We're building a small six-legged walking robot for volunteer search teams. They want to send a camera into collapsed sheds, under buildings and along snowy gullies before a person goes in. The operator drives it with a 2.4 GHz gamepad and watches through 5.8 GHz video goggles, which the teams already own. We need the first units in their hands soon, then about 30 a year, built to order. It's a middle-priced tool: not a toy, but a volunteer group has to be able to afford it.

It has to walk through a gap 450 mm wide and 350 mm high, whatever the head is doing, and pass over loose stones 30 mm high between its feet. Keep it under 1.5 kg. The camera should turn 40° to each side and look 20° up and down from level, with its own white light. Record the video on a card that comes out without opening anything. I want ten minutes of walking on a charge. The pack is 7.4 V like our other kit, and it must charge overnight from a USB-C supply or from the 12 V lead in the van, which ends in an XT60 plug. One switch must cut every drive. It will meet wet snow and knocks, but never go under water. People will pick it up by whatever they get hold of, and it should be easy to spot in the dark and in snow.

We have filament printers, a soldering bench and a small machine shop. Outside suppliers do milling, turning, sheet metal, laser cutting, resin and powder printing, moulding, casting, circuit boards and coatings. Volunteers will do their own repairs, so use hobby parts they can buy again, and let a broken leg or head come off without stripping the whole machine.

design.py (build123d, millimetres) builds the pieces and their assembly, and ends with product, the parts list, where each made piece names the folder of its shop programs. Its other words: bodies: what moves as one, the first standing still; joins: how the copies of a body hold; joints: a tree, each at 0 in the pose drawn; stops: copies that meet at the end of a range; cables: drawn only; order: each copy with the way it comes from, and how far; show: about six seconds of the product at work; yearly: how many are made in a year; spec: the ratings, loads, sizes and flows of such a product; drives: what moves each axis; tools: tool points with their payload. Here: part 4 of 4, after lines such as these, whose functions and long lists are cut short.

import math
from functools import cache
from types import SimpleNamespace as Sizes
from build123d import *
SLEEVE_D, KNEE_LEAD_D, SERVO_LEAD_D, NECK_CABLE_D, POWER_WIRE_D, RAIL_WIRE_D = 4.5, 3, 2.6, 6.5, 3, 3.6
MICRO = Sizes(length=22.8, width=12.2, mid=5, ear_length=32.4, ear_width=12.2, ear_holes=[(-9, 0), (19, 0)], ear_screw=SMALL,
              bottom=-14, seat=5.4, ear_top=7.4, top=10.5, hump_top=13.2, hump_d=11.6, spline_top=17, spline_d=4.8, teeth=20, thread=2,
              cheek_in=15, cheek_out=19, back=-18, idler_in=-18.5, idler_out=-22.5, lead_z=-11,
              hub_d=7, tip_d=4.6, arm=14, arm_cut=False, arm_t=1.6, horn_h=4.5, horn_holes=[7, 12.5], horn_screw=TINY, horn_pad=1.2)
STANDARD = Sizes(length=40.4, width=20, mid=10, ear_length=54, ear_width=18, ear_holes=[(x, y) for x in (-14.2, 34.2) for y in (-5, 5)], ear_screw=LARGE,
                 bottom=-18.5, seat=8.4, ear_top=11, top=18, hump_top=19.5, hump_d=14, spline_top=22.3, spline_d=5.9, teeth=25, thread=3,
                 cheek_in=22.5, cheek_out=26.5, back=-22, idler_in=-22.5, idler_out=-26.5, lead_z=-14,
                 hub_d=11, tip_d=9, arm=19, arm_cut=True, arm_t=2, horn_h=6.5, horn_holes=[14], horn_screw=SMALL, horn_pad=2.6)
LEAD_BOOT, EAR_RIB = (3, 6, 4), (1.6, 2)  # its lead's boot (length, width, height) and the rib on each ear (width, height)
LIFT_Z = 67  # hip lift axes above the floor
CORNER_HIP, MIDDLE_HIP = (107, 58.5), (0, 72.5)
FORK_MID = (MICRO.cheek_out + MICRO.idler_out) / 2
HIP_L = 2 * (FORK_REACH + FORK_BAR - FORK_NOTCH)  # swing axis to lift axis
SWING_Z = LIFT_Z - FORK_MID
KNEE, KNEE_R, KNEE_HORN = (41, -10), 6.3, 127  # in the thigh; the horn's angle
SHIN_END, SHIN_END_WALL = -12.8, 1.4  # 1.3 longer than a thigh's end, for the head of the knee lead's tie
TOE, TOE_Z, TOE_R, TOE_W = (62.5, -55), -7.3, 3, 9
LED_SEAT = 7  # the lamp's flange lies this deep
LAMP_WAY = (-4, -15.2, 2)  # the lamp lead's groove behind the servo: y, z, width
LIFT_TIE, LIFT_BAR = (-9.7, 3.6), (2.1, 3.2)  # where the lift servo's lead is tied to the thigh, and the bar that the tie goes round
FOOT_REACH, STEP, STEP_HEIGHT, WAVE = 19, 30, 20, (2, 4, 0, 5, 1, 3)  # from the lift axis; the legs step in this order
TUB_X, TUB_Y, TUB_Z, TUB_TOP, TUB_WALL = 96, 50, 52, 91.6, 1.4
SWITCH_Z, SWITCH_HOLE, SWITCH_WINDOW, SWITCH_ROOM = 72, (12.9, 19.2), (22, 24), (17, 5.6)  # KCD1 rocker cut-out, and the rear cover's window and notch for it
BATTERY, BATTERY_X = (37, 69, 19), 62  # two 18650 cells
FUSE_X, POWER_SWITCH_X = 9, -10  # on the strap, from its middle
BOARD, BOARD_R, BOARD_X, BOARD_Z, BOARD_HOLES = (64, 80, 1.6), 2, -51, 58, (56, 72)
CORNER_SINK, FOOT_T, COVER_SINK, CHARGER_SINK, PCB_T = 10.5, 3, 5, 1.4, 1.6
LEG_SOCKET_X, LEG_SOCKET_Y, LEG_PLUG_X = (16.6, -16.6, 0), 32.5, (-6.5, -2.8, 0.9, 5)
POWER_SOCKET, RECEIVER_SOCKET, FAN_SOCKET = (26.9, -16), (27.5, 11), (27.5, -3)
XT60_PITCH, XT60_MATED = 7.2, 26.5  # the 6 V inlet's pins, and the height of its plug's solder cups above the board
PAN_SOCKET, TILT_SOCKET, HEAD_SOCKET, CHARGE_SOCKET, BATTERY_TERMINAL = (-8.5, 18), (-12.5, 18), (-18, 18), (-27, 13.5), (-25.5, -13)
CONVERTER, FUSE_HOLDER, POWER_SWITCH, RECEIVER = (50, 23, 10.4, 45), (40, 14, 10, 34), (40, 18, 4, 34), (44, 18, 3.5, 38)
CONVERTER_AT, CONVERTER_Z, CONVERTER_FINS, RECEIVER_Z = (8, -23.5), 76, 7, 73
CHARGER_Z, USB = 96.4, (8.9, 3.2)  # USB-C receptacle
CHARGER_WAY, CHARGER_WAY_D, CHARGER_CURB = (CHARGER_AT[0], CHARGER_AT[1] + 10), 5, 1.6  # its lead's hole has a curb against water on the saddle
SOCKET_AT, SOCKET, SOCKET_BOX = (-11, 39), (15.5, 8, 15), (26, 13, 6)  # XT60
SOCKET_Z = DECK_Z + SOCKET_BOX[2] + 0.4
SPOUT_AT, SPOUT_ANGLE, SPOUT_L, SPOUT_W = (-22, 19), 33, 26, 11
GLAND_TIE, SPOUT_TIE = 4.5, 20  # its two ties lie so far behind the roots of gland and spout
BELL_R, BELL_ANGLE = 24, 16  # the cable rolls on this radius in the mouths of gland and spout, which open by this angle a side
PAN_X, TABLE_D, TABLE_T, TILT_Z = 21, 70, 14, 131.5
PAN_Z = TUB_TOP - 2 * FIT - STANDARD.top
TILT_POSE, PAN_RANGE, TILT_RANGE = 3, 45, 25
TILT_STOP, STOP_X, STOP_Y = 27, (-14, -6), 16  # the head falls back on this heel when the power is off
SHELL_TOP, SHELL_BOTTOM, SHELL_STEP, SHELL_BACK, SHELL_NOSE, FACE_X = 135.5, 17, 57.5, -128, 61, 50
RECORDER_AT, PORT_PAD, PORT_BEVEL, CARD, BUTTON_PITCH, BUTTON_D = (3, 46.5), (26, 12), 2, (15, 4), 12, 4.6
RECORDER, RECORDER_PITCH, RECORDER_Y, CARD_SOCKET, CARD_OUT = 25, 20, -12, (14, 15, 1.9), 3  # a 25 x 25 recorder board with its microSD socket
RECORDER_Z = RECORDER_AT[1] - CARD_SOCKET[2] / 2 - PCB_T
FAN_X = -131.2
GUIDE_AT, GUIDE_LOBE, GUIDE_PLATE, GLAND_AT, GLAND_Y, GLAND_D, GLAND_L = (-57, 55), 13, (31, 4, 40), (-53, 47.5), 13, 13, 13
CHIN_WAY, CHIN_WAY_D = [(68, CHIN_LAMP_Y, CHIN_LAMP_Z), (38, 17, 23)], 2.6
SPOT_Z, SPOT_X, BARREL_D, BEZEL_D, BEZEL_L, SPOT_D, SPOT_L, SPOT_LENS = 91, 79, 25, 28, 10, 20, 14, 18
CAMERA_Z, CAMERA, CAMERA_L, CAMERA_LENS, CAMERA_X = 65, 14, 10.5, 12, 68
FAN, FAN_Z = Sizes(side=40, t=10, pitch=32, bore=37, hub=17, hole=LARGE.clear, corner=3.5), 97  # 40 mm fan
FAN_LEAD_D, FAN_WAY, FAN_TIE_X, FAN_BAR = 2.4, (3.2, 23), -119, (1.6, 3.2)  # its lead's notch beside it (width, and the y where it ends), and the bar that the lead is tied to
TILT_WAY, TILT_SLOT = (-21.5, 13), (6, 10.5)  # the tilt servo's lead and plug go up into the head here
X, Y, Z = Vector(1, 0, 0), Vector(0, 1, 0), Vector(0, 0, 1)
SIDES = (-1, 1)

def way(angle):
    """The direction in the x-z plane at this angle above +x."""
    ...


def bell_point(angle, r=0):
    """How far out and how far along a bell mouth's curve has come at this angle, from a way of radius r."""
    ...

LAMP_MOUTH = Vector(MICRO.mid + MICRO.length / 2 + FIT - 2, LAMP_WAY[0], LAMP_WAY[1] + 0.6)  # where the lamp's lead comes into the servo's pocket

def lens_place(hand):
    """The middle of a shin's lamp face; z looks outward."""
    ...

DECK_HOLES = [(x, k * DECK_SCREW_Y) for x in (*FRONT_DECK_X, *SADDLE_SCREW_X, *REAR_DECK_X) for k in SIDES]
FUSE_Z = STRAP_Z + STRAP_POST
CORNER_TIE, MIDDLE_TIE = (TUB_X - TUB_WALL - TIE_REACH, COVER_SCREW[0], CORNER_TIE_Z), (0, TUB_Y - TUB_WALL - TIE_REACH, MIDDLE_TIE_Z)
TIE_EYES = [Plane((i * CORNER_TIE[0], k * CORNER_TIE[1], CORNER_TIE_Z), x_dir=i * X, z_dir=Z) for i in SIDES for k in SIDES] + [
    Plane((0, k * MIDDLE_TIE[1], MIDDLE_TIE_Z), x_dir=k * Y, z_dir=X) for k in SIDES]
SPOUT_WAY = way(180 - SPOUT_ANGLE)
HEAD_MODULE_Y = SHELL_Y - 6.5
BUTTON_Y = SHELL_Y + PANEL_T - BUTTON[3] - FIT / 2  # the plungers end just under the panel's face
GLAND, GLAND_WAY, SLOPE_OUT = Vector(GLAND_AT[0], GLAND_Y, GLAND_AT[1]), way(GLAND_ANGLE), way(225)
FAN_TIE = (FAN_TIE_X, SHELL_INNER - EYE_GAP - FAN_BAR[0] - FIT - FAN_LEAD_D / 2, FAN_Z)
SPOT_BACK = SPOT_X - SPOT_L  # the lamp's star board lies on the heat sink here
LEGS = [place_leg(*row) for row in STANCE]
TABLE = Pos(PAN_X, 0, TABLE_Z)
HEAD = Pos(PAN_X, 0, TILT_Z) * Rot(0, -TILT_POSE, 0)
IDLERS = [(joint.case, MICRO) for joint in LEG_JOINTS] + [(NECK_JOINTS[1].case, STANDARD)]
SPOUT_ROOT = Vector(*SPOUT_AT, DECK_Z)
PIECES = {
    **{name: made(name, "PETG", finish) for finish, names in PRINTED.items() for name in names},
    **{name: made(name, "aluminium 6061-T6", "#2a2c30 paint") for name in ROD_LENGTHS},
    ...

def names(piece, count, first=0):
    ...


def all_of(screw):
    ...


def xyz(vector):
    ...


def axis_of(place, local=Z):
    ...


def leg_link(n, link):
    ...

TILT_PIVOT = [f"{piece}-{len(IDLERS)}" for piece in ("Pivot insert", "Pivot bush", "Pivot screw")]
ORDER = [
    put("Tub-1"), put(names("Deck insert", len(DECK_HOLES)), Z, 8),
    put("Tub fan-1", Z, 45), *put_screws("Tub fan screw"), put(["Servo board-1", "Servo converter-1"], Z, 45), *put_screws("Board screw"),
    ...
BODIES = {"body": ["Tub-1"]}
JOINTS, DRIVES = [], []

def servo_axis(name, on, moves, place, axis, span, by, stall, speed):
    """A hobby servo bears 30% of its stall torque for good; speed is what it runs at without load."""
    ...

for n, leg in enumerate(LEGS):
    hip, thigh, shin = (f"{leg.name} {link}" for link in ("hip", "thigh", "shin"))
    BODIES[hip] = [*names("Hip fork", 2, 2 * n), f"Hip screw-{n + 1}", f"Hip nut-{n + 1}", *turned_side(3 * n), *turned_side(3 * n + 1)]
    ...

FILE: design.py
BODIES["turntable"] = ["Turntable-1", "Pan hub-1", "Pan bearing inner-1", "Pan horn-1", "Neck horn-1", *names("Neck servo output", 2), *names("Neck spline screw", 2), *all_of("Neck horn screw"), *all_of("Hub screw")]
BODIES["head"] = [
    *[f"{piece}-1" for piece in ("Head shell", "Tilt cradle", "Right panel", "Left panel", "Chin frame", "Brow", "Rear frame", "Cable guide", "Face plate", "Spotlight", "Heat sink", "Camera", "Fan",
                                 "Recorder carrier", "Recorder", "Card tab", "Video transmitter", "Video converter", "Lamp driver")],
    *[copy for piece in ("Vent cover", "Name plate", "Top rod", "Front rod", "Lower rod", "Rod plug", "Camera screw", "Chin LED", "Recorder button") for copy in names(piece, 2)], "Neck tie-1", "Fan tie-1", "Neck servo case-2", *names("Neck ear screw", 4, 4), *TILT_PIVOT,
    *[copy for screw in ("Cradle screw", "Module screw", "Carrier screw", "Recorder screw", "Face screw", "Fan screw", "Frame screw", "Panel screw", "Vent screw") for copy in all_of(screw)]]
servo_axis("head pan", "body", "turntable", TABLE, Z, (-PAN_RANGE, PAN_RANGE), ["Neck servo case-1", "Neck servo output-1"], 1.08, 350)
servo_axis("head tilt", "turntable", "head", HEAD, -Y, (-TILT_RANGE, TILT_RANGE), ["Neck servo case-2", "Neck servo output-2"], 1.08, 350)

SWING_MOUNTS = ["Corner mount B-1", "Right middle mount-1", "Corner mount A-1", "Corner mount A-2", "Left middle mount-1", "Corner mount B-2"]
SERVO_HOLDERS = [holder for n, mount in enumerate(SWING_MOUNTS) for holder in (mount, leg_link(n, "thigh"), leg_link(n, "shin"))] + ["Tilt cradle-1"]
JOINS = [
    # the knurled inserts are melted in with a hot tip, not pressed cold; their knurls aren't drawn
    *[[insert, holder, "press"] for insert, holder in zip(names("Pivot insert", len(IDLERS)), SERVO_HOLDERS)],
    *[[insert, "Tub-1", "press"] for insert in names("Deck insert", len(DECK_HOLES))],
    *[[f"{piece}-{n + 1}", leg_link(n, "shin"), "glue"] for n in range(len(LEGS)) for piece in ("Shin lens", "Shin LED")],
    *[[led, "Chin frame-1", "glue"] for led in names("Chin LED", 2)],
    *[[tie, "Tub-1", "tie"] for tie in names("Sleeve tie", len(TIE_EYES))],
    *[[f"Lift tie-{n + 1}", leg_link(n, "thigh"), "tie"] for n in range(len(LEGS))],
    ["Fan tie-1", "Head shell-1", "tie"],
    *[[button, "Recorder carrier-1", "glue"] for button in names("Recorder button", 2)],
    ["Spotlight-1", "Heat sink-1", "glue"],  # thermal adhesive
    ["Card tab-1", "Recorder-1", "glue"],  # on the card, which comes out with it
    ["Name plate-1", "Right panel-1", "glue"], ["Name plate-2", "Left panel-1", "glue"],
    ["Charger window-1", "Charger housing-1", "glue"], ["Power socket-1", "Saddle-1", "glue"], ["Main switch-1", "Tub-1", "snap"],
]


def foot_at(leg, ahead, raised):
    """The three joints' values that put a toe so far ahead of its home, on a line along the body, and so high above the floor."""
    aside = leg.hand * (TOE_Z - FORK_MID)  # the toe lies this far beside the leg's middle plane
    toe = Vector(HIP_L + FOOT_REACH, aside).rotate(Axis.Z, leg.heading) + X * ahead
    out = math.sqrt(toe.length ** 2 - aside ** 2)
    heading = math.atan2(toe.Y, toe.X) - math.atan2(aside, out)
    run, rise, upper, lower = out - HIP_L, TOE_R + raised - LIFT_Z, math.hypot(*KNEE), math.hypot(*TOE)
    fold = math.acos((run ** 2 + rise ** 2 - upper ** 2 - lower ** 2) / (2 * upper * lower))
    slope = math.atan2(rise, run) + math.atan2(lower * math.sin(fold), upper + lower * math.cos(fold))
    thigh, shin = slope - math.atan2(KNEE[1], KNEE[0]), slope - fold - math.atan2(TOE[1], TOE[0])
    values = (leg.hand * (math.degrees(heading) - leg.heading), math.degrees(thigh) - leg.thigh_angle, math.degrees(shin - thigh) - leg.bend)
    return {f"{leg.name} {joint}": round(value, 1) for joint, value in zip(("swing", "lift", "knee"), values)}


def stride(beat, seconds):
    """One beat of the wave gait, twelve to a cycle: one foot is carried forward in two beats, while the other five go back together
    on straight lines, so that none skids."""
    look = 360 * beat / SHOW_BEATS
    move = {"head pan": round(40 * way(look).Z, 1), "head tilt": round(-16 * way(2 * look).Z, 1)}
    for turn, n in enumerate(WAVE):
        since = (beat - 2 * turn) % 12
        move.update(foot_at(LEGS[n], 0, STEP_HEIGHT) if since == 1 else foot_at(LEGS[n], STEP * (0.5 - (since - 2) % 12 / 10), 0))
    return {"move": move, "seconds": seconds}


SHOW_BEATS = 24
SHOW = [{"light": True, "seconds": 0.3}, stride(0, 0.5), *[stride(beat + 1, 0.22) for beat in range(SHOW_BEATS)]]


def lead(d, *runs, finish="black rubber"):
    """A cable through runs of points; a run is a body, the place that its points are measured from, and the points."""
    stops = [(body, (place * Pos(*point)).position) for body, place, *points in runs for point in points]
    hops = [(b - a).normalized() for (_, a), (_, b) in zip(stops, stops[1:])]
    ways = [hops[0], *[(a + b).normalized() for a, b in zip(hops, hops[1:])], hops[-1]]
    return {"d": d, "finish": finish, "through": [[body, xyz(at), xyz(along)] for (body, at), along in zip(stops, ways)]}


def cores(count, d, *runs, across=Y):
    """The cores of a flat lead, side by side; they part at their terminals."""
    cables = [{"d": d, "finish": "black rubber", "through": []} for _ in range(count)]
    stops = lead(d, *runs)["through"]
    for n, (body, at, along) in enumerate(stops):
        across = (across - Vector(along) * across.dot(Vector(along))).normalized()
        pitch = d + (0.1 if 0 < n < len(stops) - 1 else 0.7)
        for k, cable in enumerate(cables):
            cable["through"].append([body, xyz(Vector(at) + across * pitch * (k - (count - 1) / 2)), along])
    return cables


def along_line(start, end, *shares):
    return [tuple(Vector(start) + (Vector(end) - Vector(start)) * share) for share in shares]


def in_body(*points):
    return ("body", Location(), *points)


def in_head(*points):
    return ("head", HEAD, *points)


def in_bell(root, out, length, turn):
    """The neck cable's points in the gland or spout: it leaves along the rear side of the bell mouth."""
    start, aside = root + out * (length - bell_point(BELL_ANGLE)[1]), out.cross(Y) * turn
    return [tuple(start + aside * across + out * along) for across, along in map(bell_point, (0, BELL_ANGLE))]


def into_socket(x, y):
    return [(BOARD_X + x, y, BOARD_Z + PCB_T + rise) for rise in (13, 0)]


def leg_leads(n):
    """Each servo keeps its own lead and plug; every lift's and knee's reaches the board by a stock extension in the tub. The knee's and the lamp's run in a thin
    wrap-round sleeve, and with the lift's in a thicker one. From its tie the lift's lead turns along the thigh, inside the circle of the hip fork's
    bar, and meets the knee's beyond the bar's reach; from there the sleeve goes back outside the fork's cheek. On the middle and rear legs this
    meeting lies further up the thigh, changed to make. The bow over the thigh is the slack for the folded knee, and the loop at the hip that for swing and lift."""
    leg, row = LEGS[n], n % 3
    side, end, (hip_x, hip_y) = -leg.hand, leg.end or 1, CORNER_HIP if leg.end else MIDDLE_HIP
    link = lambda name, *points: (f"{leg.name} {name}", getattr(leg, name), *[(x, side * y, z) for x, y, z in points])
    hip = lambda *points: (f"{leg.name} hip", leg.swing, *[(u, leg.hand * v, z + FORK_MID) for u, v, z in points])
    outside = lambda *points: in_body(*[(end * x, side * y, z) for x, y, z in points])
    inside = lambda *points: in_body(*[(x, side * y, z) for x, y, z in points])
    outlet, z = MICRO.mid - MICRO.length / 2 + 0.5, MICRO.lead_z
    plugs = [into_socket(LEG_SOCKET_X[row] + x, LEG_SOCKET_Y) for x in LEG_PLUG_X]
    parting = (BOARD_X + LEG_SOCKET_X[row] + (-7 if row == 2 else 9), LEG_SOCKET_Y - 1.5, 83)
    under_corner = outside((113, 41, 39), (97, 33, 40), (87.6, 31, 52), (CORNER_TIE[0], CORNER_TIE[1] - 0.3, 62), CORNER_TIE)
    if row == 0:
        arch, meet, from_lift, down = [(39.5, 17, -3), (35, 19, 7.5), (26, 16, 11.5)], (17, 11.5, 14), [(3, 13, -8.5), (10.5, 10.3, 0)], (10, 8, 26)
        loop = [hip((31, 30, -6), (21, 26, -19), (10, 18, -26)), under_corner, inside((85, 33, 79.5), (72, 32, 84), (35, 31.5, 84), (0, 31, 83.5), (-16, 31, 84))]
    elif row == 1:
        arch, meet, from_lift, down = [(39.5, 17, -3), (35, 19, 7.5), (26, 16.5, 12)], (17.5, 12.5, 16), [(3, 13, -8.5), (10.5, 10.3, 0)], (9, 13, 28)
        loop = [hip((27, 27, -13), (11, 30, -24)), outside((17.5, 51, 50), (16.3, 47, 58)), inside((9, 43.5, 64.5), MIDDLE_TIE, (-10, 42, 67), (-24, 40, 72), (-40, 36, 83))]
    else:
        arch, meet, from_lift, down = [(40, 18, -11), (31, 25, -14)], (19.5, 15, -22), [(3, 13.5, -11), (12.5, 11.3, -13)], (8, 19, -32)
        loop = [hip((15, -30, -14)), under_corner, inside((-85, 32, 79.5), (-73, 28, 86))]
    if row == 1:
        swing = [outside((7, 72.5, SWING_Z + z), (12.5, 70, 59), (15, 62, 61.5), (16.3, 52, 62), (15, 44, 61.5)), inside((8, 39.4, 61), (-8, 39, 61), (-18, 39.5, 63.5), (-30, 40, 68), (-48, 39, 74), (-68, 37, 78))]
    else:  # close under the mount, clear of the floor when the robot sits on its hips
        over = [(84.5, 38.6, 66), (75, 37.5, 80), (56, 37, 80.5), (35, 37, 78), (0, 38.2, 76), (-22, 37.5, 77), (-35, 34, 79)] if row == 0 else [(-84.5, 38.6, 66), (-77, 37.5, 78), (-64, 35, 80)]
        swing = [outside((114.6, 57.5, SWING_Z + z), (115, 53, 54.3), (114.6, 49, 50.6), (110, 46, 48.6), (97, 40.5, 49), (88.5, 36.3, 50), (86.3, 35.8, 54)), inside(*over)]
    lamp = lens_place(-1)
    groove_y, groove_z, _ = LAMP_WAY
    through_shin = along_line(lamp.origin - lamp.z_dir * (LED_SEAT + 3), LAMP_MOUTH, 0, 0.4, 0.7)
    return [
        # the lamp's cores run on inside the knee servo's sleeve; they are drawn to where it begins
        *cores(2, 0.8, link("shin", *through_shin, (15, groove_y, groove_z + 0.3), (8, groove_y, groove_z), (-4, groove_y, groove_z), (-7.4, -3.4, -15.1), (-7.5, -1.8, -13.4), (outlet - 0.7, -0.8, z)), across=axis_of(leg.shin, Y)),
        lead(KNEE_LEAD_D, link("shin", (outlet, 0, z), (SHIN_END + 2, 0, z), (SHIN_END, 0, z)), link("thigh", *arch, meet)),
        lead(SERVO_LEAD_D, link("thigh", (outlet, 0, z), (-8.8, 0.8, z), (*LIFT_TIE, z), (LIFT_TIE[0], 8, z), (-5.5, 13, z), *from_lift, meet)),
        lead(SLEEVE_D, link("thigh", meet, down), *loop, inside(parting)),
        *[lead(d, inside(parting, *plug)) for d, plug in zip((SERVO_LEAD_D, SERVO_LEAD_D, 1.6), plugs[1:])],
        lead(SERVO_LEAD_D, outside((hip_x - outlet, hip_y, SWING_Z + z)), *swing, inside(*plugs[0])),
    ]


def power(*points, finish="black rubber", d=POWER_WIRE_D):
    """Silicone wire of 1.5 mm2; the 6 V rail's is of 2.5."""
    return lead(d, in_body(*points), finish=finish)


def rail_wire(start, pole, finish):
    """It ends in the converter's XT60 plug, and is drawn on through it to the board."""
    x, y, cup = BOARD_X + POWER_SOCKET[0], POWER_SOCKET[1] + pole * XT60_PITCH / 2, PAD_Z + XT60_MATED
    return power(start, (-9, start[1], cup - 2.5), (-16, start[1], cup + 1), (x + 1.5, y, cup - 1), *into_socket(POWER_SOCKET[0], y), finish=finish, d=RAIL_WIRE_D)


def into_terminal(y):
    x = BOARD_X + BATTERY_TERMINAL[0]
    return [(x - 7, y, PAD_Z + 14), (x - 10.5, y, PAD_Z + 7.5), (x - 6, y, PAD_Z + 3.5), (x, y, PAD_Z + 3.5)]


RED, PAD_Z, PAD_Y = "red rubber", BOARD_Z + PCB_T, HEAD_MODULE_Y - PCB_T  # the boards' faces in the body and in the head
JUNCTION = (-51, PAD_Y, 80)
TERMINAL_Y, POWER_SWITCH_TOP = FUSE_HOLDER[3] / 2 - 3, FUSE_Z + PCB_T + POWER_SWITCH[2]
FUSE_IN, MINUS_IN, FUSE_OUT, MINUS_OUT = [(BATTERY_X + FUSE_X + i * 3, k * TERMINAL_Y, FUSE_Z + 7) for k in (1, -1) for i in SIDES]
SWITCH_IN, SWITCH_OUT, SWITCH_GROUND, SWITCH_GATE = [(BATTERY_X + POWER_SWITCH_X + i * 5, k * TERMINAL_Y, POWER_SWITCH_TOP - 2) for k in SIDES for i in (1, -1)]
CELLS_TAP, SWITCHED_TAP = [(x, y + 5, POWER_SWITCH_TOP) for x, y, _ in (SWITCH_IN, SWITCH_OUT)]
CONVERTER_PLUS, CONVERTER_MINUS, RAIL_PLUS, RAIL_MINUS = [(CONVERTER_AT[0] + x, CONVERTER_AT[1] + y, CONVERTER_Z + PCB_T) for x, y in ((21, 9.5), (21, -6), (-13, 8), (-13, 2.5))]
NECK_HEAD_END, NECK_BODY_END = tuple(GLAND - GLAND_WAY * (GLAND_TIE + 3)), tuple(SPOUT_ROOT - SPOUT_WAY * (SPOUT_TIE + 3))
TILT_PLUG = ((-20, 12, 28), (-17, 11, 54))  # where the tilt servo's plug meets the neck cable's socket, behind the left panel
BOOT_END = STANDARD.length / 2 - STANDARD.mid + LEAD_BOOT[0]  # from a standard servo's shaft
RECORDER_PAD_Y, RECORDER_PAD_Z = RECORDER_Y + RECORDER / 2 - 1.5, RECORDER_Z + PCB_T
CABLES = [
    *[cable for n in range(len(LEGS)) for cable in leg_leads(n)],
    # the neck cable: a stock servo extension for the tilt and a three-core lead for the head, in one sleeve, each with its plug on the servo board;
    # its loop bends on 3.5 diameters as the head pans, and the leads slide on each other in the sleeve where it closes under the raised head
    lead(SERVO_LEAD_D, in_head(JUNCTION, (-44, 14, 76), (-37, 13.5, 69), (-35.5, 13.5, 61), (-40, 13.5, 54.5), NECK_HEAD_END)),
    lead(SERVO_LEAD_D, in_head(TILT_PLUG[1], (-18, 10.5, 61), (-25, 10, 66.5), (-33, 10.5, 63.5), (-39.5, 11.5, 55.5), NECK_HEAD_END)),
    lead(NECK_CABLE_D, in_head(NECK_HEAD_END, *in_bell(GLAND, GLAND_WAY, GLAND_L, -1), (-82, 13, 39.5), (-99, 13, 35.5), (-114, 14, 26), (-120, 16, 10)),
         in_body((-92, 18, 120), (-77, 19, 112.5), (-61, 19, 110.5), *in_bell(SPOUT_ROOT, SPOUT_WAY, SPOUT_L, 1)[::-1], *[tuple(SPOUT_ROOT + SPOUT_WAY * along) for along in (14, -SPOUT_TIE)], NECK_BODY_END)),
    *[lead(SERVO_LEAD_D, in_body(NECK_BODY_END, (3, 20 + k, 76), (-2, 21 + k, 68), (-20, 21 + k, 72), (-42, 19 + k, 81), (BOARD_X + at[0] + 6, 18, 80), *into_socket(*at))) for k, at in ((0, TILT_SOCKET), (3, HEAD_SOCKET))],
    # battery, fuse, power switch and converter
    power((43.5, 26, 65), (37, 26, 69), (39, 25.7, 77.5), (50, 25, 82.5), (62, 23.3, 85.5), (67.3, 19.5, 86), FUSE_IN, finish=RED),
    power((43.5, 20, 65), (38, 20, 68), (40, 21, 74.5), (48, 22.7, 76.5), (62, 24, 78.5), (71.5, 23.7, 82), (74.3, 19.5, 85.5), MINUS_IN),
    power(FUSE_OUT, (66.5, -19.3, 85.5), (62, -21.5, 84.3), (58, -19, 83), SWITCH_IN, finish=RED),
    power(SWITCH_OUT, (45.5, -16, 82.5), (41.5, -15.5, 82), (37, -14, 80.3), (32, -13.7, 80), CONVERTER_PLUS, finish=RED),
    power(MINUS_OUT, (73.5, -21, 84.5), (66, -25.5, 80), (50, -27, 78), (38, -28.5, 79.3), (32, -29.3, 79.8), CONVERTER_MINUS),
    rail_wire(RAIL_PLUS, 1, RED),
    rail_wire(RAIL_MINUS, -1, "black rubber"),
    # the battery before and behind the power switch comes to the board's fuses in the same heavy wire
    power(CELLS_TAP, (55.5, -12, 87.7), (48, -22, 89), (37, -25.7, 89), (26, -26.3, 89), (-25, -26.3, 89), (-45, -24, 87), (-70, -18, 80), *into_terminal(BATTERY_TERMINAL[1] - 2.5), finish=RED),
    power(SWITCHED_TAP, (46, -11.5, 86.7), (42, -21, 85.8), (35, -25.7, 85.6), (26, -26.3, 85.6), (-14, -26.3, 85.6), (-27, -26.3, 85.3), (-45, -20, 82), (-70, -12, 78), *into_terminal(BATTERY_TERMINAL[1] + 2.5), finish=RED),
    # the power switch's ground, and the two cores by which the rocker works its gate
    lead(1.1, in_body(SWITCH_GROUND, (58.5, 17, 82.6), (63, 17, 83), (67, 16, 83), (71, 15.3, 83.5), (MINUS_IN[0], TERMINAL_Y, 83.5))),
    *[lead(1.1, in_body((SWITCH_GATE[0] + k, *SWITCH_GATE[1:]), *[(x, y, z + 0.7 * k) for x, y, z in ((45.5, 16.3, 82.5), (42, 16, 82), (38, 14.5, 78.5), (30, 13, 76.5), (-8, 12.5, 76), (-22, 2, 78), (-60, -1, 77))],
                        (-73, 0, SWITCH_Z + 2 + 2 * k), (-TUB_X + 16.5, 0, SWITCH_Z + 2.4 * k))) for k in SIDES],
    # charging: the XT60's two cores and the charger's three end in one plug
    *[lead(1.6, in_body((SOCKET_AT[0] + k * 3.6, SOCKET_AT[1], SOCKET_Z - SOCKET[2] - 4), (SOCKET_AT[0] + k * 3.6 - 2, 36.5, 79.3), (-17 + 2 * k, 28.5, 79.3 - k), (-28, 25 + k, 82 - k), (-45, 24 + k, 87), (-70, 18 + k, 83),
                        *into_socket(CHARGE_SOCKET[0], CHARGE_SOCKET[1] + 3.75 + 1.25 * k)), finish=finish) for k, finish in ((1, RED), (-1, "black rubber"))],
    *cores(3, 1.2, in_body((*CHARGER_WAY, CHARGER_Z), (*CHARGER_WAY, 90), (-34, -6, 83), (-45, 4, 82), (-68, 10, 81), *into_socket(CHARGE_SOCKET[0], CHARGE_SOCKET[1] - 2.5)), across=X + Y),
    # receiver, fan and pan servo
    lead(2.6, in_body((TUB_X + 0.8, 0, 82), (94, 0, 84), (87, 8, 82), (82, 22, 77.5), (70, 29, 77), (50, 30.3, 77), (33, 31, 74), (15, 24, 67), (-6, 16, 67), (-19, 14, 70), *into_socket(*RECEIVER_SOCKET))),
    *cores(2, 0.8, in_body((-10, -17, 62), (-13.5, -15, 62.5), (-15.5, -8, 68), (-19.5, -4, 74), *into_socket(*FAN_SOCKET))),
    *cores(3, 1.1, in_body((PAN_X + BOOT_END, 0, PAN_Z + STANDARD.lead_z), (37, 1, 59.5), (38.6, 6, 61), (35, 12, 62), (22, 14, 63), (-10, 14, 64), (-19, 20, 69), (-38, 15, 77), (-54, 16, 78), *into_socket(*PAN_SOCKET)), across=Z),
    # in the head
    *cores(3, 1.1, in_head((-BOOT_END, -STANDARD.lead_z, 0), (-17.5, 14, -0.5), (-22, 13.3, 5), (*TILT_WAY, 12), (*TILT_WAY, 21), TILT_PLUG[0])),
    lead(6, in_head(*TILT_PLUG), finish="black plastic"),  # plug and socket, drawn round
    *cores(2, 1.1, in_head(JUNCTION, (-46, 13, 87), (-46, 13, 95), (-51, PAD_Y, 100))),
    *cores(2, 1.1, in_head((-75.5, PAD_Y, 112), (-80, 14.5, 110.5), (-85, PAD_Y, 107))),
    # the fan's cores leave at the edge of its frame, come in by the notch beside it, and are tied to the shell's wall
    *cores(2, 1.1, in_head((FAN_X - 8, FAN.side / 2 - 0.6, FAN_Z), *[(x, y, FAN_Z) for x, y in ((FAN_X - 6, 21.2), (FAN_X, 21.4), (SHELL_BACK + 2, 20.8), (FAN_TIE_X - 2, FAN_TIE[1]), (FAN_TIE_X + 2, FAN_TIE[1]))],
                           (-113, 15, 98), (-108, 7.5, 100), (-83, 7, 102), (-75.5, PAD_Y, 100)), across=Z),
    lead(2.6, in_head((-85, PAD_Y, 88), (-80, 6, 82), (-50, -4, 68), (-20, -4, 55), (-6, -2, 51), (-3, RECORDER_PAD_Y, RECORDER_PAD_Z))),
    *[core for k in SIDES for x in [RECORDER_AT[0] + k * BUTTON_PITCH / 2] for core in cores(2, 0.8, in_head((x, BUTTON_Y, RECORDER_AT[1]), (x, 14, RECORDER_AT[1]), (RECORDER_AT[0] + 2 * k, 4, 49),
                                                                                                         (RECORDER_AT[0] + 2 * k, RECORDER_PAD_Y, RECORDER_PAD_Z)), across=X)],
    *cores(2, 1.1, in_head((-75.5, PAD_Y, 100), (-72, 4, 98), (-40, -6, 88), (20, -6, 72), (42, -1, 67), (FACE_X, -1, CAMERA_Z + 1))),

    lead(1.6, in_head((FACE_X, 1, CAMERA_Z - 1), (42, 1, 62), (24, -1, 54), (12, -2, 51), (8.5, RECORDER_PAD_Y, RECORDER_PAD_Z))),
    # the spotlight's cores go from the front of its star through a notch and along the heat sink's slot
    *cores(2, 1.1, in_head(*[(x, 0, SPOT_Z + rise) for x, rise in ((SPOT_BACK + PCB_T, 6.5), (SPOT_BACK + 2.4, 7.8), (SPOT_BACK + 1, 8.9), (SPOT_BACK - 4, 8.5), (FACE_X - 2.5, 8.4), (FACE_X - 6, 9.6), (FACE_X - 12, 11), (10, 11))],
                           (-12, 3, 97), (-40, 8, 92), (-51, PAD_Y, 92))),
    *[core for k in SIDES for core in cores(2, 1, in_head(*along_line(*[(x, k * y, z) for x, y, z in CHIN_WAY], -0.03, 0.5, 0.9, 1.1), (28, k * 12, 30), (25, k * 9, 55),
                                                        (0, 9 + k * 2.5, 80), (-40, 9 + k * 2, 87), (-51, PAD_Y, 87 + k * 1.5)))],
    lead(2.5, in_head((-96, 10, 108), (-95, 3, 115), (-84, -3, 124), (-60, -4, 127), (-15, -4, 127))),  # the transmitter's dipole
]

product = {
    "name": "Hexapod search robot",
    "yearly": 30,
    "pieces": PIECES,
    "bodies": BODIES,
    "joins": JOINS,
    "joints": JOINTS,
    "stops": [{"joint": "head tilt", "at": TILT_STOP, "between": ["Tilt cradle-1", "Turntable-1"]}],
    "drives": DRIVES,
    "tools": [{"on": "Camera-1", "at": xyz((HEAD * Pos(CAMERA_X, 0, CAMERA_Z)).position), "payload_kg": 0}],  # it carries nothing but its head
    # Supply rails
    #   7.4 V: battery (20 A, 30 A for 10 s), 15 A fuse, 40 A MOSFET power switch, servo converter, all in 1.5 mm2. Walking takes 10 A, two thirds of the fuse; with every
    #     servo stalled and the pack at 6.6 V it is 24 A, 160%, and the fuse opens. The power switch cuts every drive and loses 0.3 W while walking, 1.7 W at stall;
    #     the main switch works its gate, with under 1 mA.
    #   6 V, 25 A: servo converter, 2.5 mm2, XT60 plug (30 A), servo board; 18 leg servos (1 A each at stall) and 2 neck servos (2.5 A) make 23 A, and 6 shin lamps take 20 mA each.
    #     Each leg has a resettable fuse that holds 2 A, or 1.5 A in a tub of 60 C (walking: 1.3 A), and trips by 3.5 A, or 2.6 A in that tub (stalled: 3 A, which its track and leads bear).
    #     Each neck servo has one that holds 1.1 A and trips by 2.2 A.
    #     The converter loses 4 W while walking. The tub takes in no air from below: its fan blows the inside air over the heat sink, and the walls and end louvres give off the heat.
    #   5 V logic, 0.25 A: 0.5 A fuse and regulator on the servo board, from the switched battery and not from the servos' rail; controller, two pulse drivers, receiver, tub fan.
    #   7.4 V head, 1.5 A: 2 A fuse on the servo board, neck cable; lamp driver and video converter.
    #   5 V video, 3 A: video converter in the head; camera, recorder with its two buttons, transmitter, fan.
    #   Charging, 1 A: the charger feeds the battery through a 2 A fuse on the servo board, before the power switch. It takes USB-C, or 9 to 20 V from the XT60 through
    #     a 2 A fuse and a diode, so that the XT60's pins are dead and nothing plugged in there reaches the cells directly.
    # Each servo has its own H-bridge and potentiometer, and its own three-core lead and plug to a header of the servo board, where a driver gives its pulse.
    # The lamp driver feeds the spotlight (700 mA) and the chin lamps, and is switched through the neck cable.
    "cables": CABLES,
    "order": ORDER,
    "show": SHOW,
    "spec": {"grams": 1600, "volts": 7.4,
             "loads": [{"joint": drive["joint"], "newton_metres": drive["peak"]} for drive in DRIVES]},  # every link bears its servo at stall
}
